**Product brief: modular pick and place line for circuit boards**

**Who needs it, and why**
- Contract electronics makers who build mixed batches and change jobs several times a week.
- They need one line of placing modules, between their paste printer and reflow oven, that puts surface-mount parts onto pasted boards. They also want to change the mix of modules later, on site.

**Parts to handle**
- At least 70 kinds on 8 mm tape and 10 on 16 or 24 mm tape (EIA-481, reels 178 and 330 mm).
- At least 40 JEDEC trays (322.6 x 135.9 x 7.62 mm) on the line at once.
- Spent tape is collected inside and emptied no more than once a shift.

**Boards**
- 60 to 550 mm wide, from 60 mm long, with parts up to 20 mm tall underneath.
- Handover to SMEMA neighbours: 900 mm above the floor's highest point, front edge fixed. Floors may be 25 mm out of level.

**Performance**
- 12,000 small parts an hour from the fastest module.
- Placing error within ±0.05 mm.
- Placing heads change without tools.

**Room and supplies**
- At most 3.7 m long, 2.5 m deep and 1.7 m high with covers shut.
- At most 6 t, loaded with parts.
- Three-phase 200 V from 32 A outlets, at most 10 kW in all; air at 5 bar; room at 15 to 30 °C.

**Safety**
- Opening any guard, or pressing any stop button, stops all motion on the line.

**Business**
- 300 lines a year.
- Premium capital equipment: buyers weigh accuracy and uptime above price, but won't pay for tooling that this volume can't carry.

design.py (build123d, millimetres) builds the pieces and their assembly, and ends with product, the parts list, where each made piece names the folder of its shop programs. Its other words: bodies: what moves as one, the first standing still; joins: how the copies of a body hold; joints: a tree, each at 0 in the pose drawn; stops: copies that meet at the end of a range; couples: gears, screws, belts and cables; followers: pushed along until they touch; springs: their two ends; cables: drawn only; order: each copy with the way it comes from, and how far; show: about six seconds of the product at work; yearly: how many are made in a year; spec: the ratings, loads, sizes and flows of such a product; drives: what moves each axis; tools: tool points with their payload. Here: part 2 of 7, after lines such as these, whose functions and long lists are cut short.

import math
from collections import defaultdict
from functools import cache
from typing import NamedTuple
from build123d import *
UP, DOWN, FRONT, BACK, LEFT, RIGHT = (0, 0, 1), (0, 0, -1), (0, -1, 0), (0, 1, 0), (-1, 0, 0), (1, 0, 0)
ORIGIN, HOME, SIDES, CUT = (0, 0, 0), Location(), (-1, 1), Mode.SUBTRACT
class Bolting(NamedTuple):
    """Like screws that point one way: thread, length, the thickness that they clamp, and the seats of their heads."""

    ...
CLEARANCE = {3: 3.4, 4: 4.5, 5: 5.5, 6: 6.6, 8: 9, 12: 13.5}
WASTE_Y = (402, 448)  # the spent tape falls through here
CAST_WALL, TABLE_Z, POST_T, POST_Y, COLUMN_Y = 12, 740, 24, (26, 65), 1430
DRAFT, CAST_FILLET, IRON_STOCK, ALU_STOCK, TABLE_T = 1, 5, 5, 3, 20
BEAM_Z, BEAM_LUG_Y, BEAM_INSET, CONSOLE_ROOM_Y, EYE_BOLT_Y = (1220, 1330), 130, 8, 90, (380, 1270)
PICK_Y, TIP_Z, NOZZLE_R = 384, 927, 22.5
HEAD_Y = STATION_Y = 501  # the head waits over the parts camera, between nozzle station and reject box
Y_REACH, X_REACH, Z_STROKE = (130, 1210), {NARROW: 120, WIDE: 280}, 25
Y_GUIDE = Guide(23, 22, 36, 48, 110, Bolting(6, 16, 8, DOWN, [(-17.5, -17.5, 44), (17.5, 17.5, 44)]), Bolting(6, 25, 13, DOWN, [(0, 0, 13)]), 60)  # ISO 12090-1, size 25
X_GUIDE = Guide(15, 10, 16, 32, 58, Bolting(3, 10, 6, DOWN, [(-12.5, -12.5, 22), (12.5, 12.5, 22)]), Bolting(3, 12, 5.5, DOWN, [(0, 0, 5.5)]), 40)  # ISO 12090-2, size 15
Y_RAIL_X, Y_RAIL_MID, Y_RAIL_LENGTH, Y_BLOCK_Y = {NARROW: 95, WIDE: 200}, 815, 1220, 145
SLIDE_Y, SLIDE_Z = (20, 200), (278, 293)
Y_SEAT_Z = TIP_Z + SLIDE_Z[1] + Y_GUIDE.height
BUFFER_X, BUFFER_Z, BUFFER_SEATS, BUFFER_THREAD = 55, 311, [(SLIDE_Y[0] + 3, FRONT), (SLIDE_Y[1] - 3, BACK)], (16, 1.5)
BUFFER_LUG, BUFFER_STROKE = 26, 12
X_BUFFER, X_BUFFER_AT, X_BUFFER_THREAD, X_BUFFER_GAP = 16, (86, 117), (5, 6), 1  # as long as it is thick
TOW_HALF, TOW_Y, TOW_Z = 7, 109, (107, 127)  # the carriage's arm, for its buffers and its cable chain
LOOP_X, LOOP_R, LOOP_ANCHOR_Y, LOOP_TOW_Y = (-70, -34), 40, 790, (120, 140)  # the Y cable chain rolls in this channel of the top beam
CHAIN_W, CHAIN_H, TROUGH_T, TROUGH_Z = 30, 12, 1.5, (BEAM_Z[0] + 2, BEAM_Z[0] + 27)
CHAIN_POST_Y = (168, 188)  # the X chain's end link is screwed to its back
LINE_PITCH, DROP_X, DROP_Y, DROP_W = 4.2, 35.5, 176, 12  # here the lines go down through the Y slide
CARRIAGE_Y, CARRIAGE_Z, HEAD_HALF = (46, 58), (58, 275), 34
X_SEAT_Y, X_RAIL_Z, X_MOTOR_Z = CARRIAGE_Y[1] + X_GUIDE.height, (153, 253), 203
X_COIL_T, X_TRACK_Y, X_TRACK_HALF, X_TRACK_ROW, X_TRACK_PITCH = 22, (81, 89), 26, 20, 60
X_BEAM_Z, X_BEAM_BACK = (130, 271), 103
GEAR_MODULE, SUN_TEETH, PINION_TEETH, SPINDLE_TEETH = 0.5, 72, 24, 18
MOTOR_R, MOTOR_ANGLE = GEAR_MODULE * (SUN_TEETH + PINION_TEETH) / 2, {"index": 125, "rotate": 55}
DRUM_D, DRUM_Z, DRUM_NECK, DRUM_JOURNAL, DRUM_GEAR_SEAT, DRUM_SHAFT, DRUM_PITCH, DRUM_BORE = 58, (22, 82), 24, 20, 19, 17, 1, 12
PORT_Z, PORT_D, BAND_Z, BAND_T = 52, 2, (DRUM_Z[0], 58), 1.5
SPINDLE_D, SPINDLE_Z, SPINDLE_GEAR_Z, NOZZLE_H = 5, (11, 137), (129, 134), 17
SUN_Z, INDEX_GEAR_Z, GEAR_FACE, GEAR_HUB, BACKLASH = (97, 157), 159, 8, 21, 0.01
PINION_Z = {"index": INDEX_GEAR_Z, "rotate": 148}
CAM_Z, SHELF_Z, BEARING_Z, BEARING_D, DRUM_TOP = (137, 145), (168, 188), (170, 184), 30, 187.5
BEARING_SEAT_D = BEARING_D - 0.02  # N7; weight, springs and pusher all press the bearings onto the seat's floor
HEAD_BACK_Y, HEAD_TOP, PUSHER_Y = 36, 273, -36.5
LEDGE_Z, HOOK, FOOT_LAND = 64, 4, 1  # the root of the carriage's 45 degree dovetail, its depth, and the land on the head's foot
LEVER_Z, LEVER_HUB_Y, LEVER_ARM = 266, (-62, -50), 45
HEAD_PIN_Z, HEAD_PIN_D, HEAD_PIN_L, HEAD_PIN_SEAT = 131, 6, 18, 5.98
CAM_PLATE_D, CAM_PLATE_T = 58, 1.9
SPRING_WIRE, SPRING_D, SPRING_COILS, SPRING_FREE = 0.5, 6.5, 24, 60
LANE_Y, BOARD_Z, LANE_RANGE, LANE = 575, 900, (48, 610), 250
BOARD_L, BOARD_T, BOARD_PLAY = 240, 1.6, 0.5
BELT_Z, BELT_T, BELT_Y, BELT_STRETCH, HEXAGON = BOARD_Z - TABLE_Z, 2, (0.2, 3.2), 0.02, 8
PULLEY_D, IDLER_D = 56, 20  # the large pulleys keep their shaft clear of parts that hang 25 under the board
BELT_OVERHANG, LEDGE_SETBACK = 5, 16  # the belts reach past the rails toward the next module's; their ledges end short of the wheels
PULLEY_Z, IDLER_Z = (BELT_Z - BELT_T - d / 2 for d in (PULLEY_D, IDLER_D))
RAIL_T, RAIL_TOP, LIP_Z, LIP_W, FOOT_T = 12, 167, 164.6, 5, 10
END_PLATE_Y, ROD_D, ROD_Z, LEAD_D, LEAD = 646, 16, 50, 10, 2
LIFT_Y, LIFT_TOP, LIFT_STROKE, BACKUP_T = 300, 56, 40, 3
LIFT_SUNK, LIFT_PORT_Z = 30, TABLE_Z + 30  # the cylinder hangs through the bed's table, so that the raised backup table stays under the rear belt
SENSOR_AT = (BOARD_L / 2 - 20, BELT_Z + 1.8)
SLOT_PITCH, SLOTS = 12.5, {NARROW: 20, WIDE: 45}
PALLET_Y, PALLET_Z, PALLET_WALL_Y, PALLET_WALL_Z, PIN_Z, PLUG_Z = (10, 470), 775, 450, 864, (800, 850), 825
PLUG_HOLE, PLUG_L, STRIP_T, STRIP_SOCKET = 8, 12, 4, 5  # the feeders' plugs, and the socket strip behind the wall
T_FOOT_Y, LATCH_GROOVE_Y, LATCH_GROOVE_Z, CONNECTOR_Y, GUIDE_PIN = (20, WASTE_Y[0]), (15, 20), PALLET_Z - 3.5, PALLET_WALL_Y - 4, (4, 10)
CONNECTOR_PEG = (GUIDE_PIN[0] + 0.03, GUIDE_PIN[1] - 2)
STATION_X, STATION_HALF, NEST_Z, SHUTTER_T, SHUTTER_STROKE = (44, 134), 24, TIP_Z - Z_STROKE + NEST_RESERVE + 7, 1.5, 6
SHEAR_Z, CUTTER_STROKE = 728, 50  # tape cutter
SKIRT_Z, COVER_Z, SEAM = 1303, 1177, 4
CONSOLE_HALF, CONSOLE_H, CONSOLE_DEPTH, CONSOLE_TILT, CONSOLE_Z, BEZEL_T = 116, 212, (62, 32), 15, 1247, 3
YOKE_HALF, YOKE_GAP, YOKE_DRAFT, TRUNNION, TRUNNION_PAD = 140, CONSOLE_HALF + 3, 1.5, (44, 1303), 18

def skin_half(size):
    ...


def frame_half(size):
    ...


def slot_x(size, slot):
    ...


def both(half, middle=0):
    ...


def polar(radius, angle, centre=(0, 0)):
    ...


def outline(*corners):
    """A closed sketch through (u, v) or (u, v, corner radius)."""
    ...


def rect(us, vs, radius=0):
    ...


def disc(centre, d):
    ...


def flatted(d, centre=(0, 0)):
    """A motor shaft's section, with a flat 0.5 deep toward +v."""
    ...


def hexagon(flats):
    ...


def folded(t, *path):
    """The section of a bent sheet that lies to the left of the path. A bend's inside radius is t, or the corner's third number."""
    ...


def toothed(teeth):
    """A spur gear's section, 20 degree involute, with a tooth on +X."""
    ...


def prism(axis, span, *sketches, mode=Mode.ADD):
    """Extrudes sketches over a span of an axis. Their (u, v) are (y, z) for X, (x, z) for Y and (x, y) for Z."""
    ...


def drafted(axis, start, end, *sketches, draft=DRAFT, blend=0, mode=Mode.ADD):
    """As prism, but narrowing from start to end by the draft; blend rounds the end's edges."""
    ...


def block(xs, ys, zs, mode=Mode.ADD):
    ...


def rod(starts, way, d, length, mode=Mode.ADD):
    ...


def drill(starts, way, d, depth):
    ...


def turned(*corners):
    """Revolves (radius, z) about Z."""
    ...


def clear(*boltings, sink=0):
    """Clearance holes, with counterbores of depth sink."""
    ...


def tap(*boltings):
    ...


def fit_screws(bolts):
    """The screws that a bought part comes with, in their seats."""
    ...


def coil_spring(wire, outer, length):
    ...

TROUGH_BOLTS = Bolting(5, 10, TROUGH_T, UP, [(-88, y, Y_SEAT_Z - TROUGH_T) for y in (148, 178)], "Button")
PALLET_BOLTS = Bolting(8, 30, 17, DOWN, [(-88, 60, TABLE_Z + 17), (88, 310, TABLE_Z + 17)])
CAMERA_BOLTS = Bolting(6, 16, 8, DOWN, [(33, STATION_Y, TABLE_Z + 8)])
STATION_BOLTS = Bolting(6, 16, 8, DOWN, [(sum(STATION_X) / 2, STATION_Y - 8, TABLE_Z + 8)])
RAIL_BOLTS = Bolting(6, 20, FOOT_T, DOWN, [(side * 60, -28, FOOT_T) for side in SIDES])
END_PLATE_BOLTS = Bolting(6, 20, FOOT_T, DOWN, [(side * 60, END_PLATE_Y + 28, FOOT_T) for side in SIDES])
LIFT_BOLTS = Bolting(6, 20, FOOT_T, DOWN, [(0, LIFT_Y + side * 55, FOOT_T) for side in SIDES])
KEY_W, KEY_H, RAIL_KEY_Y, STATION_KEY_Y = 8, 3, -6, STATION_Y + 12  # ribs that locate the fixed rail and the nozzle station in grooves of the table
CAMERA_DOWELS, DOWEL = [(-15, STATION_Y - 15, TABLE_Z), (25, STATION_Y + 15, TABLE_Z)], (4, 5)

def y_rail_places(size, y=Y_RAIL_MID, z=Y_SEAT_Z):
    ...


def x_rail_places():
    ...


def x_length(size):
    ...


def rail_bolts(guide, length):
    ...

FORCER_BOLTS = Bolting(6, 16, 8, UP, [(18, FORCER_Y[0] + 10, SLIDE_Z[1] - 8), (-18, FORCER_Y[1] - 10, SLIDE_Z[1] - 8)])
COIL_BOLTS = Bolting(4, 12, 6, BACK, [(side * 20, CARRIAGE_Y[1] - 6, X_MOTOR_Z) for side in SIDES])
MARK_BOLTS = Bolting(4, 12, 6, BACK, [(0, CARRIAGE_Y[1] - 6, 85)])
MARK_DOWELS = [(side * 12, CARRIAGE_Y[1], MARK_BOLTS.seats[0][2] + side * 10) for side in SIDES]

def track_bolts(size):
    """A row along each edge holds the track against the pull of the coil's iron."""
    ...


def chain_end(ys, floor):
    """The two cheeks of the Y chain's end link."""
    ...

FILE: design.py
def make_chain_trough():
    """The Y chain lies in it. It hangs from the beam in front and stands on the column behind; drawn as one with its two screws"""
    (left, right), (low, top), bolts = both(CHAIN_W / 2 + TROUGH_T, sum(LOOP_X) / 2), TROUGH_Z, TROUGH_BOLTS
    (x, front, _), (_, back, _) = bolts.seats
    with BuildPart() as part:
        prism("Y", (front - 10, COLUMN_Y + 30), folded(TROUGH_T, (left, top), (left, low), (right, low), (right, top)))
        prism("Y", (front - 10, back + 10), folded(TROUGH_T, (left + TROUGH_T, top), (left + TROUGH_T, Y_SEAT_Z), (x - 10, Y_SEAT_Z)))
        block((left + 4, right - 4), (COLUMN_Y + 10, COLUMN_Y + 30), (BEAM_Z[0], low))
        chain_end((LOOP_ANCHOR_Y, LOOP_ANCHOR_Y + 20), low + TROUGH_T)
        fit_screws(bolts)
    return part.part


def make_buffer():
    """A hydraulic shock absorber. The origin lies under its lock nut."""
    r, nose = BUFFER_THREAD[0] / 2, 7
    with BuildPart() as part:
        turned((0, -63), (r, -63), (r, nose), (2, nose), (2, nose + BUFFER_STROKE), (6, nose + BUFFER_STROKE), (6, 25, 1), (0, 25))
        prism("Z", (0, 6), hexagon(19))
    return part.part


def make_x_buffer():
    thread, length = X_BUFFER_THREAD
    with BuildPart() as part:
        turned((0, -length), (thread / 2, -length), (thread / 2, 0), (X_BUFFER / 2, 0), (X_BUFFER / 2, X_BUFFER, 2), (0, X_BUFFER))
    return part.part


def y_slide_casting(size):
    """Parted under its plate, with stock on the top, the back and the beam's face. A post carries the X chain, and a horn under each end of the beam stops the carriage."""
    half, plate, (front, back), (under, top) = skin_half(size), Y_RAIL_X[size] + 30, SLIDE_Y, SLIDE_Z
    face, low, horn = X_SEAT_Y - ALU_STOCK - 2.5, X_BEAM_Z[0], X_REACH[size] + TOW_HALF + X_BUFFER + X_BUFFER_GAP
    wing = [(plate - 40, front, 10), (half, face - 4, 5), (half, X_BEAM_BACK + 8, 10), (plate, back + ALU_STOCK, 10)]
    with BuildPart() as part:
        drafted("Z", under, low, *[rect(both(5.5, side * Y_RAIL_X[size] / 2), (X_BEAM_BACK - 10, back - 5), 4) for side in SIDES])
        prism("X", both(half), outline((X_BEAM_BACK + 8, low), (back, low), (back, under - 10)), mode=CUT)
        drafted("Z", under, low, rect(both(half - 3.5), (face, X_BEAM_BACK + 1), 4))
        drafted("Z", under, top + ALU_STOCK, outline(*wing, *[(-x, y, r) for x, y, r in wing[::-1]]))
        fillet(part.faces().filter_by(Plane.XY).sort_by(Axis.Z)[-2].inner_wires()[0].edges(), 3)
        drafted("Z", under, TOW_Z[0], rect(both(10, DROP_X - 20), CHAIN_POST_Y, 4))
        drafted("Z", low, TOW_Z[0], *[rect(sorted((side * horn, side * (half - 6.5))), both(11, X_BUFFER_AT[0]), 2) for side in SIDES])
        drafted("Z", top + ALU_STOCK, BUFFER_Z + BUFFER_LUG / 2, *buffer_lugs())
    return part.part


def buffer_lugs(grow=0):
    half = BUFFER_LUG / 2
    return [rect(both(half + grow, BUFFER_X), both(half + grow, y - (half - 2.5) * way[1]), 3 + grow) for y, way in BUFFER_SEATS]


def drop_slot():
    return rect(both(DROP_W / 2, DROP_X), (DROP_Y - CHAIN_W / 2 - 3, SLIDE_Y[1] + 20), 5)


def slide_bolts(size):
    return Y_GUIDE.block_bolts.at(*y_rail_places(size, Y_BLOCK_Y, Y_SEAT_Z - TIP_Z)), FORCER_BOLTS


def y_slide(size):
    """An aluminium casting: the plate that hangs on the Y blocks, and under it the beam for the X rails"""
    with BuildPart() as part:
        add(y_slide_casting(size))
        prism("Z", (SLIDE_Z[1], SLIDE_Z[1] + ALU_STOCK), rect(both(size), (0, 250)) - buffer_lugs(1), mode=CUT)
        block(both(size), (0, X_SEAT_Y), X_BEAM_Z, CUT)
        block(both(size), (SLIDE_Y[1], 250), (X_BEAM_Z[1], SLIDE_Z[1]), CUT)
        block(both(size), (X_SEAT_Y, X_TRACK_Y[1]), both(X_TRACK_HALF + 2, X_MOTOR_Z), CUT)
        for y, way in BUFFER_SEATS:
            block(both(20, BUFFER_X), (y, y + 10 * way[1]), (SLIDE_Z[1], BUFFER_Z + BUFFER_LUG), CUT)
            drill([(BUFFER_X, y, BUFFER_Z)], -Vector(way), BUFFER_THREAD[0], BUFFER_LUG)
        prism("Z", (SLIDE_Z[0] - 4, SLIDE_Z[1] + ALU_STOCK), drop_slot(), mode=CUT)
        clear(*slide_bolts(size), sink=7)
        tap(rail_bolts(X_GUIDE, x_length(size)).at(*x_rail_places()), track_bolts(size))
    return part.part


def x_magnet_track(size):
    with BuildPart() as part:
        block(both(x_length(size) / 2), X_TRACK_Y, both(X_TRACK_HALF, X_MOTOR_Z))
        clear(track_bolts(size), sink=5)
        fit_screws(track_bolts(size))
    return part.part


def make_x_coil():
    with BuildPart() as part:
        prism("Y", (CARRIAGE_Y[1], CARRIAGE_Y[1] + X_COIL_T), rect(both(33), both(25, X_MOTOR_Z), 3))
        tap(COIL_BOLTS)
    return part.part


def make_carriage():
    """The head's foot hooks into its dovetail, a hardened pin sets the head sideways, and one lever draws its top to the face. Its arm carries two buffers and tows the X chain"""
    face, low = CARRIAGE_Y[0], CARRIAGE_Z[0]
    with BuildPart() as part:
        block(both(HEAD_HALF), CARRIAGE_Y, CARRIAGE_Z)
        prism("X", both(HEAD_HALF), outline((face, low), (face, LEDGE_Z), (face - HOOK, LEDGE_Z + HOOK), (face - HOOK, low)))
        block(both(TOW_HALF), (CARRIAGE_Y[1], TOW_Y), TOW_Z)
        clear(X_GUIDE.block_bolts.at(*x_rail_places()), COIL_BOLTS, MARK_BOLTS, sink=6)
        prism("Y", CARRIAGE_Y, disc((0, LEVER_Z), 6), disc((0, HEAD_PIN_Z), HEAD_PIN_SEAT), *[disc((x, z), DOWEL[0]) for x, _, z in MARK_DOWELS], mode=CUT)
        prism("X", both(TOW_HALF), disc(X_BUFFER_AT, X_BUFFER_THREAD[0]), mode=CUT)
    return part.part


def make_head_pin():
    r = (HEAD_PIN_D + 0.012) / 2
    with BuildPart() as part:
        turned((0, 0), (r - 0.3, 0), (r, 1.2), (r, HEAD_PIN_L - 1.2), (r - 0.5, HEAD_PIN_L), (0, HEAD_PIN_L))
    return part.part


def make_mark_camera():
    y = CARRIAGE_Y[1]
    with BuildPart() as part:
        block(both(18), (y, y + 36), (60, TOW_Z[0] - 3))
        rod(MARK_DOWELS, FRONT, DOWEL[0] - 0.02, DOWEL[1])
        rod([(0, y + 18, 60)], DOWN, 22, 20)
        rod([(0, y + 18, 40)], DOWN, 36, 12)
        drill([(0, y + 18, 28)], UP, 18, 8)
        tap(MARK_BOLTS)
    return part.part


# ---------------------------------------------------------------- rotary head
SERVO_BOLTS = Bolting(3, 10, 4, DOWN, [(10, -10, 4), (-10, 10, 4)])
SERVO_AT = {axis: Pos(*polar(MOTOR_R, angle), SHELF_Z[1]) * Rot(0, 0, 90 * (angle > 90)) for axis, angle in MOTOR_ANGLE.items()}
SERVO_SHAFT_D, SERVO_PILOT, Z_ROD_D, Z_NOSE, PUSHER_W = 5, 14, 6, 12, 9
CAM_FRONT, CAM_HOLE, SHELF_FRONT, SHELF_HOLE = -30, 39, -50, 26
LIGHTENING, LIGHTENING_D = [(side * 17, z) for side in SIDES for z in (88, 116, 208, 236)], 20
SPINDLE_WAIST, SPINDLE_BORE, SPINDLE_SEAT, SPINDLE_NOSE, NOSE_LEAD = 4.4, 2.5, 4, 2.8, 0.4
CLIP_GROOVE_Z = (13, 16)  # for the nozzle's spring clip
SPINDLE_JET = 0.4  # limits what an empty nozzle draws, in place of a spool valve at each spindle
SPRING_GUIDE, SPRING_GUIDE_Z = 5.4, DRUM_Z[1] + Z_STROKE
MANIFOLD_X, MANIFOLD_Y, MANIFOLD_Z, SPIGOT_Z = (-25, 10), (-17, 6.5), (SHELF_Z[1], 226), 178
MANIFOLD_BOLTS = Bolting(4, 20, 10, DOWN, [(-19, -11.5, SHELF_Z[1] + 10)])
HOLD_BORE, HOLD_TOP, VACUUM_INLET, VACUUM_BORE = 8.5, 198, (-5, 194.5), 6
STEM_D, STEM_PRESS, STEM_TOP, STEM_BORE, SHOE_Z, SHOE_W = 6, 0.03, 207, 2.5, both(3, PORT_Z), 4.2
VALVE_Y, VALVE_THREAD, VALVE_TAPPED, VALVE_D = -6, 14, 8, 16
VALVE_NOSE_D, VALVE_NOSE_Z, VALVE_NECK_TOP = 6, (209, 215), 219
DRUM_STEPS = [  # each diameter, and where it begins
    (DRUM_D - 2 * BAND_T + 0.06, DRUM_Z[0]), (DRUM_D, BAND_Z[1]), (DRUM_NECK, DRUM_Z[1]), (DRUM_JOURNAL - 0.03, SUN_Z[0]),
    (DRUM_GEAR_SEAT + 0.03, INDEX_GEAR_Z), (DRUM_SHAFT + 0.01, BEARING_Z[0]), (DRUM_SHAFT, BEARING_Z[1] - 2)]


def head_frame_section(stock=0):
    """stock: what the casting has on back, foot, shelf and the cam plate's seat."""
    back, foot, shelf, cam = CARRIAGE_Y[0] + stock, LEDGE_Z + FOOT_LAND - stock, SHELF_Z[1] + stock, CAM_Z[0] + CAM_PLATE_T - stock
    toe = CARRIAGE_Y[0] - FOOT_LAND
    return outline((back, foot), (back, HEAD_TOP), (HEAD_BACK_Y, HEAD_TOP, 1), (HEAD_BACK_Y, shelf, stock), (SHELF_FRONT, shelf), (SHELF_FRONT, SHELF_Z[0], 2), (HEAD_BACK_Y, SHELF_Z[0], 4),
                   (HEAD_BACK_Y, CAM_Z[1], 4), (CAM_FRONT, CAM_Z[1], 2), (CAM_FRONT, cam), (HEAD_BACK_Y, cam, stock), (HEAD_BACK_Y, foot + toe - HEAD_BACK_Y), (toe, foot))


def pin_slot():
    """Long enough for the foot to lift out of the dovetail."""
    return rect(both(HEAD_PIN_D / 2 + 0.02), (HEAD_PIN_Z - HEAD_PIN_D / 2 - HOOK - 1, HEAD_PIN_Z + HEAD_PIN_D / 2 + 1), 2.6)


def pusher_slot():
    return rect(both(PUSHER_W / 2 + 0.2), (CAM_FRONT - 10, -10))


def cam_plate_outline():
    return disc((0, 0), CAM_PLATE_D) - disc((0, 0), CAM_HOLE) - pusher_slot()


def make_cam_plate():
    """The hardened, ground and greased track that the spindles' noses run on"""
    with BuildPart() as part:
        prism("Z", (CAM_Z[0], CAM_Z[0] + CAM_PLATE_T), cam_plate_outline())
    return part.part


def make_head_frame():
    """An investment casting: a back plate with two shelves. The springs hold the spindles up against the cam plate under the lower one"""
    with BuildPart() as part:
        prism("X", both(HEAD_HALF), head_frame_section())
        prism("Z", CAM_Z, disc((0, 0), CAM_HOLE), pusher_slot(), mode=CUT)
        prism("Z", (BEARING_Z[0], SHELF_Z[1]), disc((0, 0), BEARING_SEAT_D), mode=CUT)
        prism("Z", SHELF_Z, disc((0, 0), SHELF_HOLE), disc((0, PUSHER_Y), Z_NOSE), *[disc(polar(MOTOR_R, a), SERVO_PILOT) for a in MOTOR_ANGLE.values()], mode=CUT)
        holes = [disc((0, LEVER_Z), CLEARANCE[6]), *[disc(at, LIGHTENING_D) for at in LIGHTENING], pin_slot()]
        prism("Y", (HEAD_BACK_Y, CARRIAGE_Y[0]), *holes, mode=CUT)
        tap(SERVO_BOLTS.at(*SERVO_AT.values()), MANIFOLD_BOLTS)
    return part.part


def make_head_lever():
    """Its long shank reaches over the motors, so that the arm swings in front of the head. The ratchet parks it hanging down."""
    front, back = LEVER_HUB_Y
    with BuildPart() as part:
        rod([(0, HEAD_BACK_Y, LEVER_Z)], BACK, 6, 20)
        prism("Y", (back, HEAD_BACK_Y), disc((0, LEVER_Z), 11))
        prism("Y", LEVER_HUB_Y, disc((0, LEVER_Z), 16))
        prism("Y", (front, front + 7), rect(both(5), (LEVER_Z - LEVER_ARM, LEVER_Z), 4))
    return part.part


def spindle_angles(count):
    return [-90 + 360 * k / count for k in range(count)]


def drum(count):
    """One port leads from the bore to each spindle; the band shuts the ports' outer ends"""
    r, ends = DRUM_D / 2, [*[z for _, z in DRUM_STEPS[1:]], DRUM_TOP]
    with BuildPart() as part:
        turned((0, DRUM_Z[0]), *[(across / 2, z) for (across, start), end in zip(DRUM_STEPS, ends) for z in (start, end)], (0, DRUM_TOP))
        block(both(r), (DRUM_GEAR_SEAT / 2 - 0.5, r), (INDEX_GEAR_Z, BEARING_Z[0]), CUT)
        prism("Z", DRUM_Z, *[disc(polar(NOZZLE_R, a), SPINDLE_D) for a in spindle_angles(count)], mode=CUT)
        drill([(0, 0, DRUM_TOP)], DOWN, DRUM_BORE, DRUM_TOP - SHOE_Z[0] + 1)
        for angle in spindle_angles(count):
            drill([(*polar(r, angle), PORT_Z)], (*polar(-1, angle), 0), PORT_D, r - DRUM_BORE / 2 + 1)
    return part.part


def make_drum_band():
    with BuildPart() as part:
        prism("Z", BAND_Z, disc((0, 0), DRUM_D) - disc((0, 0), DRUM_D - 2 * BAND_T))
    return part.part


def shoe_section():
    return disc((0, 0), DRUM_BORE - 0.03) & (rect(both(SHOE_W / 2), (-DRUM_BORE, 0)) + disc((0, 0), STEM_D + 1))


def make_distributor():
    """Stands still in the drum. Its shoe ties the front nozzle to the pick valve; the room round its stem holds the others on vacuum"""
    with BuildPart() as part:
        prism("Z", SHOE_Z, shoe_section())
        prism("Z", (SHOE_Z[1], STEM_TOP), disc((0, 0), STEM_D + STEM_PRESS))
        drill([(0, 0, STEM_TOP)], DOWN, STEM_BORE, STEM_TOP - PORT_Z + 1)
        drill([(0, 0, PORT_Z)], FRONT, PORT_D, DRUM_BORE)
    return part.part


def make_manifold():
    """Its spigot seals in the drum's bore. The inlet feeds the hold room, and by a link the valve's nose; the ring round the valve's neck leads down the stem"""
    (y, z), top = VACUUM_INLET, MANIFOLD_Z[1]
    with BuildPart() as part:
        prism("Z", MANIFOLD_Z, rect(MANIFOLD_X, MANIFOLD_Y, 2))
        prism("Z", (SPIGOT_Z, MANIFOLD_Z[0]), disc((0, 0), DRUM_BORE - 0.06))
        for d, end in ((HOLD_BORE, HOLD_TOP), (STEM_D, STEM_TOP + 1), (STEM_BORE, VALVE_NECK_TOP - 1.5)):
            drill([(0, 0, SPIGOT_Z)], UP, d, end - SPIGOT_Z)
        for d, end in ((VALVE_THREAD, top - VALVE_TAPPED), (VALVE_THREAD - 1, VALVE_NOSE_Z[1]), (VALVE_NOSE_D, VALVE_NOSE_Z[0]), (STEM_BORE, z)):
            drill([(0, VALVE_Y, top)], DOWN, d, top - end)
        drill([(MANIFOLD_X[1], y, z)], LEFT, VACUUM_BORE, MANIFOLD_X[1] + VACUUM_BORE / 2)
        clear(MANIFOLD_BOLTS, sink=top - MANIFOLD_BOLTS.seats[0][2])
    return part.part


def make_pick_valve():
    """The seal on its nose parts the vacuum port in its end from the nozzle ports in its neck; its shoulder seals on the manifold's top."""
    tip, step, top = VALVE_NOSE_Z[0] + 1.5, VALVE_NOSE_Z[1] + 0.5, MANIFOLD_Z[1]
    with BuildPart() as part:
        for d, zs in ((VALVE_NOSE_D - 0.1, (tip, step)), (VALVE_NOSE_D, (tip + 1, tip + 2.5)), (9, (step, VALVE_NECK_TOP)), (VALVE_THREAD, (VALVE_NECK_TOP, top)), (VALVE_D, (top, top + 28))):
            prism("Z", zs, disc((0, VALVE_Y), d))
        drill([(0, VALVE_Y, tip)], UP, STEM_BORE, VALVE_NECK_TOP - tip)
        prism("X", both(VALVE_D), disc((VALVE_Y, (step + VALVE_NECK_TOP) / 2), PORT_D), mode=CUT)
    return part.part


def make_spindle():
    """Its waist stays under the drum's port through the whole stroke, and the spring's guide ends that on the drum's top."""
    r, waist, guide, nose = (SPINDLE_D - 0.03) / 2, SPINDLE_WAIST / 2, SPRING_GUIDE / 2, SPINDLE_NOSE / 2
    with BuildPart() as part:
        turned((0, SPINDLE_Z[0]), (r, SPINDLE_Z[0]), (r, PORT_Z - 2), (waist, PORT_Z - 2), (waist, PORT_Z + Z_STROKE + 1), (r, PORT_Z + Z_STROKE + 1), (r, SPRING_GUIDE_Z),
               (guide, SPRING_GUIDE_Z), (guide, SPINDLE_GEAR_Z[0]), (nose, SPINDLE_GEAR_Z[0]), (nose, SPINDLE_Z[1] - NOSE_LEAD), (nose - NOSE_LEAD, SPINDLE_Z[1]), (0, SPINDLE_Z[1]))
        prism("Z", SPINDLE_GEAR_Z, flatted(SPINDLE_SEAT - 0.03))
        prism("Z", CLIP_GROOVE_Z, disc((0, 0), 2 * SPINDLE_D) - disc((0, 0), SPINDLE_WAIST), mode=CUT)
        drill([(0, 0, SPINDLE_Z[0])], UP, SPINDLE_BORE, PORT_Z + 1 - SPINDLE_Z[0])
        drill([(-r, 0, PORT_Z)], RIGHT, SPINDLE_JET, r)
    return part.part


def make_spindle_spring():
    return coil_spring(SPRING_WIRE, SPRING_D, SPINDLE_GEAR_Z[0] - DRUM_Z[1])


def nozzle(*tip):
    """Nozzle 5: a socket of 5.2 on the spindle's end. The collar under its flange centres it in a nest.

    Its spring clip, which snaps into the spindle's groove, centres it and draws it onto the spindle's face, is left undrawn"""
    with BuildPart() as part:
        turned(*tip, (3.5, 7), (5.25, 7), (5.25, 8.5), (3.6, 8.5), (3.6, NOZZLE_H), (2.6, NOZZLE_H), (2.6, SPINDLE_Z[0]), (0.5, SPINDLE_Z[0]))
    return part.part


def make_nozzle():
    return nozzle((0.5, 0), (0.9, 0), (1.6, 4.5), (3.5, 5.5))


def make_pad_nozzle():
    return nozzle((0.5, 1), (3, 1), (3, 0), (3.5, 0))


def gear(teeth, face, bore, hub=0):
    with BuildPart() as part:
        prism("Z", (0, face), toothed(teeth))
        if hub:
            rod([(0, 0, face)], UP, GEAR_HUB, hub)
        prism("Z", (0, face + hub), bore, mode=CUT)
    return part.part


def make_sun_gear():
    return gear(SUN_TEETH, SUN_Z[1] - SUN_Z[0], disc((0, 0), DRUM_JOURNAL), INDEX_GEAR_Z - SUN_Z[1] - 0.1)


def make_index_gear():
    return gear(SUN_TEETH, GEAR_FACE, flatted(DRUM_GEAR_SEAT), BEARING_Z[0] - INDEX_GEAR_Z - GEAR_FACE)


def make_pinion():
    """Two halves, sprung against each other, take the play out of its mesh; drawn as one"""
    return gear(PINION_TEETH, GEAR_FACE, flatted(SERVO_SHAFT_D))


def make_spindle_gear():
    """Split and sprung like the pinions, so that the nozzle keeps its angle behind the encoder; drawn as one"""
    return gear(SPINDLE_TEETH, SPINDLE_GEAR_Z[1] - SPINDLE_GEAR_Z[0], flatted(SPINDLE_SEAT))


def make_drum_bearing_inner():
    with BuildPart() as part:
        turned((DRUM_SHAFT / 2, BEARING_Z[0]), (11.7, BEARING_Z[0]), (11.7, BEARING_Z[1]), (DRUM_SHAFT / 2, BEARING_Z[1]))
    return part.part


def make_drum_bearing_outer():
    with BuildPart() as part:
        turned((11.75, BEARING_Z[0]), (BEARING_D / 2, BEARING_Z[0]), (BEARING_D / 2, BEARING_Z[1]), (11.75, BEARING_Z[1]))
    return part.part


def make_drum_nut():
    """Draws the inner rings of the bearing pair together, which preloads it."""
    with BuildPart() as part:
        prism("Z", (BEARING_Z[1], DRUM_TOP), disc((0, 0), 23) - disc((0, 0), DRUM_SHAFT))
        prism("Z", (DRUM_TOP - 1.5, DRUM_TOP), *[disc(polar(11.5, angle), 3) for angle in range(0, 360, 90)], mode=CUT)
    return part.part


def make_head_servo_case():
    with BuildPart() as part:
        prism("Z", (0, 70), rect(both(12.5), both(12.5), 1))
        prism("Z", (4, 70), *[rect(both(3.5, x), both(3.5, y)) for x, y, _ in SERVO_BOLTS.seats], mode=CUT)
        rod([ORIGIN], DOWN, SERVO_PILOT - 0.04, 2)
        drill([(0, 0, -2)], UP, SERVO_SHAFT_D + 0.05, 22)
        clear(SERVO_BOLTS)
    return part.part


def make_head_servo_shaft():
    with BuildPart() as part:
        prism("Z", (-6, 20), disc((0, 0), SERVO_SHAFT_D))
        prism("Z", (PINION_Z["rotate"] - SHELF_Z[1], -6), flatted(SERVO_SHAFT_D - 0.03))
    return part.part


def make_z_actuator_case():
    z = SHELF_Z[1]
    with BuildPart() as part:
        rod([(0, PUSHER_Y, z)], UP, 25, 70)
        rod([(0, PUSHER_Y, z)], DOWN, Z_NOSE, 14)
        drill([(0, PUSHER_Y, z - 14)], UP, Z_ROD_D + 0.05, 76)
    return part.part


def make_z_actuator_rod():
    with BuildPart() as part:
        prism("Z", (CAM_Z[0], SHELF_Z[1] + 60), disc((0, PUSHER_Y), Z_ROD_D))
    return part.part


def pusher_section():
    return rect(both(PUSHER_W / 2), (PUSHER_Y - 5.5, -NOZZLE_R + 2.5), 0.5)


def make_pusher():
    with BuildPart() as part:
        prism("Z", CAM_Z, pusher_section() - disc((0, PUSHER_Y), Z_ROD_D))
    return part.part


# ---------------------------------------------------------------- conveyor
STEPPER_BOLTS = Bolting(3, 16, RAIL_T, BACK, [(-15.5, -RAIL_T, side * 15.5) for side in SIDES])
BACKUP_BOLTS = Bolting(5, 12, BACKUP_T, DOWN, [(0, y, LIFT_TOP + BACKUP_T) for y in both(15, LIFT_Y)], "Button")
BACKUP_Y, BACKUP_Z, ROD_SEAT = (BELT_Y[1] + 0.4, LANE_RANGE[1]), LIP_Z - LIFT_STROKE, 8
CLAMP_BAR_Y, BAR_GROOVE_DEPTH, BAR_PLAY = (-BACKUP_Y[0] - BACKUP_T, -BACKUP_Y[0]), 5, 0.1
BELT_MOTOR_L, WIDTH_MOTOR_L = 60, 48
FLARE, FLARE_Z = (12, 2), BELT_Z - 1  # the lane widens by so much at each end of a rail
GUIDE_BORES = (ROD_D + 0.3, ROD_D + 0.05)  # the one beside the lead screw guides; the far one only carries
STEPPER_PILOT, STEPPER_SHAFT_D, PULLEY_NECK, NUT_THREAD, BOSS_L, IDLER_PIN = 22, 5, 14, 18, 30, 8
PULLEY_ENDS, PULLEY_COLLAR, NUT_TAPPED, BACKUP_FLANGE = (-RAIL_T - 3.1, 5), 20, 24, 25
BELT_SHAFT_Y, BELT_SHAFT_SEAT = (-RAIL_T - 4, END_PLATE_Y + RAIL_T - 6), 20


def pulley_x(size, d=PULLEY_D):
    return frame_half(size) + BELT_OVERHANG - BELT_T - d / 2


def idler_x(size):
    return -pulley_x(size, IDLER_D)


def flanged_rim(d):
    """A wheel's flange keeps the belt on, and stays under the board."""
    shoulder, rim = BELT_Y[1] + 0.3, d / 2 + BELT_T - 0.5
    return (d / 2, shoulder), (rim, shoulder), (rim, PULLEY_ENDS[1])


def lead_x(size):
    return frame_half(size) - 55


def rod_places(size):
    return [(side * (frame_half(size) - 20), ROD_Z) for side in SIDES]


def stepper_places(size):
    return [Pos(pulley_x(size), END_PLATE_Y + RAIL_T, PULLEY_Z), Pos(lead_x(size), END_PLATE_Y + RAIL_T, ROD_Z)]


def rail_face(way):
    """Up a rail's inner face, which is y = 0 and looks along way: the belt's ledge and the lip over the board's edge."""
    ledge = BELT_Y[1] - 0.2
    return [(way * y, z) for y, z in ((0, BELT_Z - 6), (ledge, BELT_Z - 6), (ledge, BELT_Z - BELT_T), (0, BELT_Z - BELT_T), (0, LIP_Z), (LIP_W, LIP_Z), (LIP_W, RAIL_TOP), (-RAIL_T, RAIL_TOP))]


def ledge_ends(size):
    """What is cut from each end of the belt's ledge."""
    return (-frame_half(size) - 5, idler_x(size) + LEDGE_SETBACK), (frame_half(size) + 5, pulley_x(size) - LEDGE_SETBACK)


def pulley_fork(size):
    return disc((pulley_x(size), PULLEY_Z), PULLEY_NECK) + rect((pulley_x(size), frame_half(size) + 5), both(PULLEY_NECK / 2, PULLEY_Z))


def pulley_seats(size, way):
    for xs in ledge_ends(size):
        block(xs, (0, 5 * way), (BELT_Z - 6, BELT_Z), CUT)
    prism("Y", (0, -RAIL_T * way), pulley_fork(size), disc((idler_x(size), IDLER_Z), 6), mode=CUT)


def flare_lines(size, way):
    """From each end of a rail, through its face and its lip."""
    run, rise = FLARE
    return [[(side * (frame_half(size) - (k + 1) * run), way * k * rise) for k in (-1, 3)] for side in SIDES]


def flares(size, way):
    prism("Z", (FLARE_Z, RAIL_TOP), *[outline(start, end, (start[0], end[1])) for start, end in flare_lines(size, way)], mode=CUT)


def fixed_rail_section():
    return outline((0, 0), *rail_face(1), (-RAIL_T, FOOT_T, 4), (-42, FOOT_T), (-42, 0)) + rect(both(KEY_W / 2, RAIL_KEY_Y), (-KEY_H, 0))


def moving_rail_section():
    """Its foot meets the fixed rail at the least width."""
    (low, top), toe = both(18, ROD_Z), -LANE_RANGE[0]
    return outline(*[(BOSS_L, low, 1), (toe, low, 1), (toe, top, 1), (0, top, 4), *rail_face(-1), (RAIL_T, top, 4), (BOSS_L, top, 1)][::-1])


def end_plate_section():
    y, back = END_PLATE_Y, END_PLATE_Y + RAIL_T
    return outline((y, 0), (y + 42, 0), (y + 42, FOOT_T), (back, FOOT_T, 4), (back, 170), (y, 170))


def arch_half(size):
    return lead_x(size) - 17


def rail_arch(size):
    return rect(both(arch_half(size)), (0, 130), 11)


def fixed_rail(size):
    with BuildPart() as part:
        prism("X", both(frame_half(size)), fixed_rail_section())
        pulley_seats(size, 1)
        flares(size, 1)
        drill([(x, 0, z) for x, z in rod_places(size)], FRONT, ROD_D - 0.04, ROD_SEAT)
        prism("Y", (-RAIL_T, 0), disc((lead_x(size), ROD_Z), 6), disc(SENSOR_AT, 4), mode=CUT)
        clear(RAIL_BOLTS)
    return part.part


def moving_rail(size):
    with BuildPart() as part:
        prism("X", both(frame_half(size)), moving_rail_section())
        pulley_seats(size, -1)
        flares(size, -1)
        block(both(arch_half(size) + BAR_GROOVE_DEPTH), (CLAMP_BAR_Y[0] - BAR_PLAY, CLAMP_BAR_Y[1] + BAR_PLAY), both(30, ROD_Z), CUT)
        prism("Y", (-LANE_RANGE[0], BOSS_L), rail_arch(size), disc((lead_x(size), ROD_Z), NUT_THREAD - 1.5), *map(disc, rod_places(size), GUIDE_BORES), mode=CUT)
        drill([(lead_x(size), BOSS_L, ROD_Z)], FRONT, NUT_THREAD, NUT_TAPPED)
    return part.part

def end_plate(size):
    with BuildPart() as part:
        prism("X", both(frame_half(size)), end_plate_section())
        drill([place.position for place in stepper_places(size)], FRONT, STEPPER_PILOT, RAIL_T)
        drill([(x, END_PLATE_Y, z) for x, z in rod_places(size)], BACK, ROD_D - 0.04, RAIL_T)
        clear(END_PLATE_BOLTS, STEPPER_BOLTS.at(*stepper_places(size)))
    return part.part


def make_board_sensor():
    with BuildPart() as part:
        prism("Y", (-28, -0.5), disc(SENSOR_AT, 4))
        prism("Y", (-RAIL_T - 2.4, -RAIL_T), Pos(SENSOR_AT) * hexagon(7))
    return part.part


def make_guide_rod():
    with BuildPart() as part:
        prism("Y", (-ROD_SEAT, END_PLATE_Y + ROD_SEAT), disc((0, 0), ROD_D))
    return part.part


def stepper(bore, length):
    """NEMA 17, its shaft toward -Y."""
    with BuildPart() as part:
        prism("Y", (0, length), rect(both(21), both(21), 4))
        rod([ORIGIN], FRONT, STEPPER_PILOT - 0.04, 2)
        drill([(0, -2, 0)], BACK, bore + 0.05, 32)
        tap(STEPPER_BOLTS)
    return part.part


def make_belt_motor_case():
    return stepper(STEPPER_SHAFT_D, BELT_MOTOR_L)


def make_belt_motor_shaft():
    with BuildPart() as part:
        prism("Y", (-24, 30), disc((0, 0), STEPPER_SHAFT_D))
    return part.part


def make_width_motor_case():
    return stepper(LEAD_D, WIDTH_MOTOR_L)


def make_width_screw():
    reach = END_PLATE_Y + RAIL_T
    with BuildPart() as part:
        prism("Y", (1 - reach, 30), disc((0, 0), LEAD_D))
        rod([(0, 1 - reach, 0)], FRONT, 5.95, 11)
    return part.part


def make_width_nut():
    with BuildPart() as part:
        prism("Y", (10, BOSS_L), disc((0, 0), NUT_THREAD))
        prism("Y", (BOSS_L, BOSS_L + 6), hexagon(22))
        prism("Y", (10, BOSS_L + 6), disc((0, 0), LEAD_D + 0.1), mode=CUT)
    return part.part


def make_belt_shaft():
    with BuildPart() as part:
        prism("Y", BELT_SHAFT_Y, hexagon(HEXAGON))
        drill([(0, BELT_SHAFT_Y[1], 0)], FRONT, STEPPER_SHAFT_D - 0.02, BELT_SHAFT_SEAT)
    return part.part


def make_belt_pulley():
    """Its neck runs in the rail, and it slides on the hexagon shaft."""
    collar, neck, tread, (back, front) = PULLEY_COLLAR / 2, PULLEY_NECK / 2 - 0.04, PULLEY_D / 2, PULLEY_ENDS
    with BuildPart() as part:
        turned((0, back), (collar, back), (collar, -RAIL_T - 0.1), (neck, -RAIL_T - 0.1), (neck, 0.1), (tread, 0.1), *flanged_rim(PULLEY_D), (0, front))
        prism("Z", PULLEY_ENDS, hexagon(HEXAGON + 0.1), mode=CUT)
    return part.part


def make_idler_stud():
    with BuildPart() as part:
        turned((0, -10), (3, -10), (3, 0), (IDLER_PIN / 2, 0), (IDLER_PIN / 2, 5), (0, 5))
    return part.part


def make_idler_wheel():
    with BuildPart() as part:
        turned((IDLER_PIN / 2 + 0.03, BELT_Y[0]), (IDLER_D / 2, BELT_Y[0]), *flanged_rim(IDLER_D), (IDLER_PIN / 2 + 0.03, 5))
    return part.part


def belt_loop(size, t=0):
    """What the belt encloses, grown by t: both wheels and the runs between them."""
    wheels = ((idler_x(size), IDLER_Z), IDLER_D / 2 + t), ((pulley_x(size), PULLEY_Z), PULLEY_D / 2 + t)
    under = 270 - 2 * math.degrees(math.atan2(IDLER_Z - PULLEY_Z, pulley_x(size) - idler_x(size)))
    left, right = ([polar(r, angle, at) for angle in (90, out, under)] for (at, r), out in zip(wheels, (180, 0)))
    return Face(Wire([Edge.make_three_point_arc(*left), Edge.make_line(left[2], right[2]), Edge.make_three_point_arc(*right[::-1]), Edge.make_line(right[0], left[0])]))


def belt(size):
    half = (BELT_Y[1] - BELT_Y[0]) / 2
    with BuildPart() as part:
        prism("Y", both(half), belt_loop(size, BELT_T))
        prism("Y", both(half), belt_loop(size), mode=CUT)
    return part.part


def backup_half(size):
    return lead_x(size) - 25


def backup_table(size):
    """Its upturned edge and the clamp bar lift the board off the belts and pinch it under the rails' lips; a magnetic support carries the middle"""
    half, top, (front, back) = backup_half(size), LIFT_TOP + BACKUP_T, BACKUP_Y
    with BuildPart() as part:
        prism("Y", (front + 10, back), folded(BACKUP_T, (half, top - BACKUP_FLANGE), (half, top), (-half, top), (-half, top - BACKUP_FLANGE)))
        prism("X", both(half - 10), folded(BACKUP_T, (front, BACKUP_Z), (front, LIFT_TOP), (front + 20, LIFT_TOP)))
        clear(BACKUP_BOLTS)
    return part.part


def clamp_bar(size):
    """Stands on the backup table, under the moving rail's lip; its legs slide in that rail's grooves"""
    with BuildPart() as part:
        prism("Y", CLAMP_BAR_Y, rect(both(arch_half(size) + BAR_GROOVE_DEPTH - 0.5), (3, BACKUP_Z), 1))
        prism("Y", CLAMP_BAR_Y, rect(both(backup_half(size) + 2), (-10, LIFT_TOP + BACKUP_T), 2), rect(both(7), both(4, LIFT_TOP + BACKUP_T), 2), mode=CUT)
    return part.part


def make_board_support():
    foot = LIFT_TOP + BACKUP_T
    with BuildPart() as part:
        prism("X", both(60), outline((-12, foot), (12, foot), (12, foot + 8), (2, foot + 12), (2, BACKUP_Z), (-2, BACKUP_Z), (-2, foot + 12), (-12, foot + 8)))
    return part.part


def clamp_cylinder_section(y=0, play=0):
    return rect(both(21 + play), both(46 + play, y + LIFT_Y), 6)


def make_clamp_cylinder_case():
    with BuildPart() as part:
        block(both(21), both(63, LIFT_Y), (0, FOOT_T))
        prism("Z", (-LIFT_SUNK, LIFT_TOP - 14), clamp_cylinder_section())
        drill([(0, LIFT_Y + y, 10 - LIFT_SUNK) for y in (-30, 0, 30)], UP, 12.05, LIFT_TOP + LIFT_SUNK)
        clear(LIFT_BOLTS)
    return part.part


def make_clamp_cylinder_rod():
    with BuildPart() as part:
        block(both(19), both(45, LIFT_Y), (LIFT_TOP - 14, LIFT_TOP))
        rod([(0, LIFT_Y + y, LIFT_TOP - 14) for y in (-30, 0, 30)], DOWN, 12, LIFT_STROKE + 20)
        tap(BACKUP_BOLTS)
    return part.part


def make_work_board():
    with BuildPart() as part:
        prism("Z", (BELT_Z, BELT_Z + BOARD_T), rect(both(BOARD_L / 2), (BOARD_PLAY / 2, LANE - BOARD_PLAY / 2), 3))
    return part.part


# ---------------------------------------------------------------- feeder pallet and stations
def t_section(x, play=0, relief=0):
    """The feeder slot's T, under the pallet's face; relief narrows it."""
    flank = [(2.4 + play, PALLET_Z), (2.4 + play, PALLET_Z - 3 + play), (4 + play, PALLET_Z - 3 + play), (4 + play, PALLET_Z - 6 - play)]
    return outline(*[(x + side * (u - relief), v) for side in SIDES for u, v in flank[::-side]])


def t_foot_outline(lead=0):
    """lead: how far the sole rises toward the nose."""
    (front, back), sole = T_FOOT_Y, PALLET_Z - 6
    return outline((front, PALLET_Z), (front, sole), (back - 12, sole), (back, sole + lead), (back, PALLET_Z)) if lead else rect(T_FOOT_Y, (sole, PALLET_Z))


def pallet_half(size):
    return frame_half(size) - POST_T - 1


def feeder_pallet_casting(size):
    """Parted at its face, ribbed underneath, with stock on face, sole, front and wall."""
    half, (front, back), sole, face = pallet_half(size), PALLET_Y, TABLE_Z - ALU_STOCK, PALLET_Z + ALU_STOCK
    ribs = [*range(51, int(half) - 60, 120), half - 6]
    bays = [both(45), *[sorted((side * (a + 6), side * (b - 6))) for side in SIDES for a, b in zip(ribs, ribs[1:])]]
    with BuildPart() as part:
        drafted("Z", face, sole, rect(both(half), (front - ALU_STOCK, back), 4))
        drafted("Z", face, PALLET_WALL_Z, rect(both(half), (PALLET_WALL_Y - ALU_STOCK - 1, back), 4))
        drafted("Z", sole, face, rect(both(half - 6), (WASTE_Y[0], PALLET_WALL_Y - ALU_STOCK - 1), 6), draft=1.5, mode=CUT)
        drafted("Z", sole, PALLET_Z - 16, *[rect(xs, ys, 10) for xs in bays for ys in ((front + 14, 140), (152, WASTE_Y[0] - 12))], draft=2, blend=CAST_FILLET, mode=CUT)
        drafted("Z", face, sole, *[disc(seat[:2], 28) for seat in PALLET_BOLTS.seats], draft=2)
    return part.part


def feeder_pallet(size):
    """A T-slot, two pin holes and a connector's hole for each feeder, and a groove for their latches. Its sole keeps the cutter's blade down"""
    slots, (front, back) = [slot_x(size, k) for k in range(SLOTS[size])], PALLET_Y
    with BuildPart() as part:
        add(feeder_pallet_casting(size))
        prism("X", both(size), rect((0, PALLET_WALL_Y), (PALLET_Z, PALLET_WALL_Z)), rect((0, back), (TABLE_Z - ALU_STOCK, TABLE_Z)), rect((0, front), (TABLE_Z, PALLET_Z)), mode=CUT)
        prism("Y", (front, WASTE_Y[0] + 10), *[t_section(x, 0.1) for x in slots], mode=CUT)
        block(both(size), LATCH_GROOVE_Y, (LATCH_GROOVE_Z, PALLET_Z), CUT)
        drill([(x, back, z) for x in slots for z in PIN_Z], FRONT, GUIDE_PIN[0], back - PALLET_WALL_Y)
        drill([(x, back, PLUG_Z) for x in slots], FRONT, PLUG_HOLE, back - PALLET_WALL_Y)
        clear(PALLET_BOLTS, sink=20)
    return part.part


def socket_strip(size):
    """Pegged to the back of the pallet's wall, it brings 24 V, the bus and the stop loop to every slot, where a socket's sprung pins meet the feeder's plug"""
    slots, back = [slot_x(size, k) for k in range(SLOTS[size])], PALLET_Y[1]
    with BuildPart() as part:
        prism("Y", (back, back + STRIP_T), rect(both(SLOTS[size] * SLOT_PITCH / 2), both(30, PLUG_Z), 2))
        prism("Y", (PALLET_WALL_Y + PLUG_L, back), *[rect(both(STRIP_SOCKET / 2, x), both(STRIP_SOCKET / 2, PLUG_Z)) for x in slots])
        rod([(x, back, z) for x in both(slots[-1]) for z in PIN_Z], FRONT, *CONNECTOR_PEG)
    return part.part


MOVING_BLADE_Y, MOVING_BLADE_T, BLADE_RAKE, BLADE_BEVEL, BLADE_TAPPED = (348, 420), 11.9, 28, 45, 14
BLADE_LEG_Y, BLADE_LEG_W = 250, 24
FIXED_BLADE_Y, FIXED_BLADE_T, FIXED_BEVEL, SHEAR_GAP = (WASTE_Y[1] - 8, 470), 7.9, 60, 0.04
FIXED_BLADE_Z = (SHEAR_Z - SHEAR_GAP - FIXED_BLADE_T, SHEAR_Z - SHEAR_GAP)
CUTTER_HALF, CUTTER_CASE_Y, CUTTER_CASE_Z, CUTTER_ROD_Z = 26, (222, 334), (SHEAR_Z - 6, SHEAR_Z + 18), SHEAR_Z + 6
CUTTER_BOLTS = Bolting(6, 16, 8, DOWN, [(0, CUTTER_CASE_Y[0] + 10, CUTTER_CASE_Z[0] + 8)])


def blade_half(size):
    return frame_half(size) - POST_T + 6


def blade_bolts(size):
    return Bolting(4, 12, 3.5, DOWN, [(x, FIXED_BLADE_Y[1] - 10, FIXED_BLADE_Z[0] + 3.5) for x in both(round(0.6 * blade_half(size)))])


def fixed_blade_outline(size):
    return rect(both(blade_half(size)), FIXED_BLADE_Y, 6)


def fixed_blade(size):
    """Bevelled underneath, so that the cut tape falls clear"""
    y, (low, top) = FIXED_BLADE_Y[0], FIXED_BLADE_Z
    with BuildPart() as part:
        prism("Z", FIXED_BLADE_Z, fixed_blade_outline(size))
        prism("X", both(size), outline((y, top), (y, low), (y + FIXED_BLADE_T / math.tan(math.radians(FIXED_BEVEL)), low)), mode=CUT)
        clear(blade_bolts(size), sink=FIXED_BLADE_T)
    return part.part


def cutting_edge(size):
    """Raked back from its middle, so that it shears one pair of tapes after another."""
    half, point = blade_half(size), MOVING_BLADE_Y[1]
    return (half, point - BLADE_RAKE), (0, point), (-half, point - BLADE_RAKE)


def blade_back(half, leg_w, grow, radius):
    """From left to right: a leg at each end keeps the blade from cocking."""
    toe, heel = BLADE_LEG_Y - grow, MOVING_BLADE_Y[0] - grow
    leg = [(half, toe), (half - leg_w, toe), (half - leg_w, heel)]
    return [(side * x, y, radius) for side in SIDES for x, y in leg[::-side]]


def moving_blade_outline(size):
    return outline(*blade_back(blade_half(size), BLADE_LEG_W, 0, 5), *cutting_edge(size))


def moving_blade(size):
    """Slides in the bed's pocket and over the fixed blade"""
    edge = [Vector(*at, SHEAR_Z) for at in cutting_edge(size)]
    with BuildPart() as part:
        prism("Z", (SHEAR_Z, SHEAR_Z + MOVING_BLADE_T), moving_blade_outline(size))
        for start, end in zip(edge, edge[1:]):
            split(bisect_by=Plane(start, z_dir=Vector(UP).rotate(Axis(ORIGIN, end - start), BLADE_BEVEL)), keep=Keep.BOTTOM)
        drill([(0, MOVING_BLADE_Y[0], CUTTER_ROD_Z)], BACK, 8, BLADE_TAPPED)
    return part.part


def make_cutter_cylinder_case():
    (tail, nose), (low, top) = CUTTER_CASE_Y, CUTTER_CASE_Z
    with BuildPart() as part:
        prism("Z", (low, low + CUTTER_BOLTS.grip), rect(both(CUTTER_HALF), CUTTER_CASE_Y, 6))
        prism("Z", CUTTER_CASE_Z, rect(both(CUTTER_HALF), (tail + 20, nose), 6))
        block(both(10), (tail + 20, nose - 30), (top, top + 10))
        drill([(0, nose, CUTTER_ROD_Z)], FRONT, 8.05, CUTTER_STROKE + 30)
        clear(CUTTER_BOLTS)
    return part.part


def make_cutter_cylinder_rod():
    with BuildPart() as part:
        prism("Y", (CUTTER_CASE_Y[1] - CUTTER_STROKE - 28, MOVING_BLADE_Y[0] + 10), disc((0, CUTTER_ROD_Z), 8))
    return part.part


def make_parts_camera():
    with BuildPart() as part:
        block((-20, 41), both(20, STATION_Y), (TABLE_Z, TABLE_Z + 8))
        block(both(20), both(20, STATION_Y), (TABLE_Z, 850))
        prism("Z", (850, 888), rect(both(26), both(26, STATION_Y), 4))
        with Locations((0, STATION_Y, 878)):
            Cone(10, 23, 20, mode=CUT)
        rod(CAMERA_DOWELS, DOWN, DOWEL[0] - 0.02, DOWEL[1])
        clear(CAMERA_BOLTS)
    return part.part


NESTS = [(x, STATION_Y + y) for x in range(62, 117, 18) for y in (-12.5, 0, 12.5)]
SHUTTER_Z, SHUTTER_HALF, SOLENOID_D, SOLENOID_Z = NEST_Z + 2, 20, 16, NEST_Z - 22
SHUTTER_X, NEST_HOLE, SOLENOID_TAPPED = (STATION_X[0] + 1, STATION_X[1] + 10), (7.2, 8), 32


def station_section():
    """Foot, web and nest plate, with lips for the shutter and a barrel for its solenoid."""
    (front, back), foot, under = both(STATION_HALF, STATION_Y), TABLE_Z + STATION_BOLTS.grip, NEST_Z - 11
    roof = SHUTTER_Z + SHUTTER_T + 0.3
    lip = [(STATION_HALF, roof + 2), (18, roof + 2), (18, roof), (SHUTTER_HALF + 0.2, roof), (SHUTTER_HALF + 0.2, SHUTTER_Z), (18, SHUTTER_Z), (18, NEST_Z)]
    stand = outline((front, foot), (front, TABLE_Z), (back, TABLE_Z), *[(STATION_Y + y, z) for y, z in lip], *[(STATION_Y - y, z) for y, z in lip[::-1]], (front, under),
                    (STATION_Y - 12, under, 2), (STATION_Y - 12, SOLENOID_Z - 12, 10), (back - 8, SOLENOID_Z - 12, 3), (back - 8, foot, 3))
    return stand + rect(both(KEY_W / 2, STATION_KEY_Y), (TABLE_Z - KEY_H, TABLE_Z)) - disc((STATION_Y, SOLENOID_Z), SOLENOID_D - 1)


def make_nozzle_station():
    """A stand with twelve nests for spare nozzles"""
    with BuildPart() as part:
        prism("X", STATION_X, station_section())
        drill([(*at, NEST_Z) for at in NESTS], DOWN, *NEST_HOLE)
        drill([(STATION_X[1], STATION_Y, SOLENOID_Z)], LEFT, SOLENOID_D, SOLENOID_TAPPED)
        clear(STATION_BOLTS)
    return part.part


def keyholes():
    return [disc((x - SHUTTER_STROKE, y), 11) + disc((x, y), 7.6) + rect((x - SHUTTER_STROKE, x), both(3.8, y)) for x, y in NESTS]


def make_shutter():
    """Shut, its keyholes trap the nozzles' flanges"""
    (left, right), top = SHUTTER_X, SHUTTER_Z + SHUTTER_T
    with BuildPart() as part:
        prism("Y", both(SHUTTER_HALF, STATION_Y), folded(SHUTTER_T, (right, SOLENOID_Z - 6), (right, top), (left, top)))
        prism("Z", (SHUTTER_Z, top), *keyholes(), mode=CUT)
        drill([(right, STATION_Y, SOLENOID_Z)], LEFT, 3, SHUTTER_T)
    return part.part


def make_shutter_solenoid_case():
    with BuildPart() as part:
        prism("X", (STATION_X[1] - 28, STATION_X[1]), disc((STATION_Y, SOLENOID_Z), SOLENOID_D))
        prism("X", (STATION_X[1], STATION_X[1] + 3), Pos(STATION_Y, SOLENOID_Z) * hexagon(19))
        prism("X", (STATION_X[1] - 20, STATION_X[1] + 3), disc((STATION_Y, SOLENOID_Z), 3.05), mode=CUT)
    return part.part


def make_shutter_solenoid_rod():
    with BuildPart() as part:
        prism("X", (STATION_X[1] - 20, SHUTTER_X[1] + 2), disc((STATION_Y, SOLENOID_Z), 3))
        prism("X", (SHUTTER_X[1] - 4, SHUTTER_X[1] - SHUTTER_T), Pos(STATION_Y, SOLENOID_Z) * hexagon(5.5))
    return part.part


def make_reject_box():
    with BuildPart() as part:
        prism("Z", (TABLE_Z, 885), rect((-120, -55), both(22, STATION_Y), 5))
        prism("Z", (TABLE_Z + 4, 885), rect((-118, -57), both(20, STATION_Y), 3), mode=CUT)
    return part.part


# ---------------------------------------------------------------- hood, top cover, door, console
TRUNNION_BOLTS, TRUNNION_WASHER = [Bolting(6, 14.4, 5.1, (side, 0, 0), [(side * (CONSOLE_HALF - 3.5), *TRUNNION)]) for side in SIDES], 1.6
YOKE_BACK = [(0, COVER_Z), (0, 1260), (60, 1302), (120, 1338)]
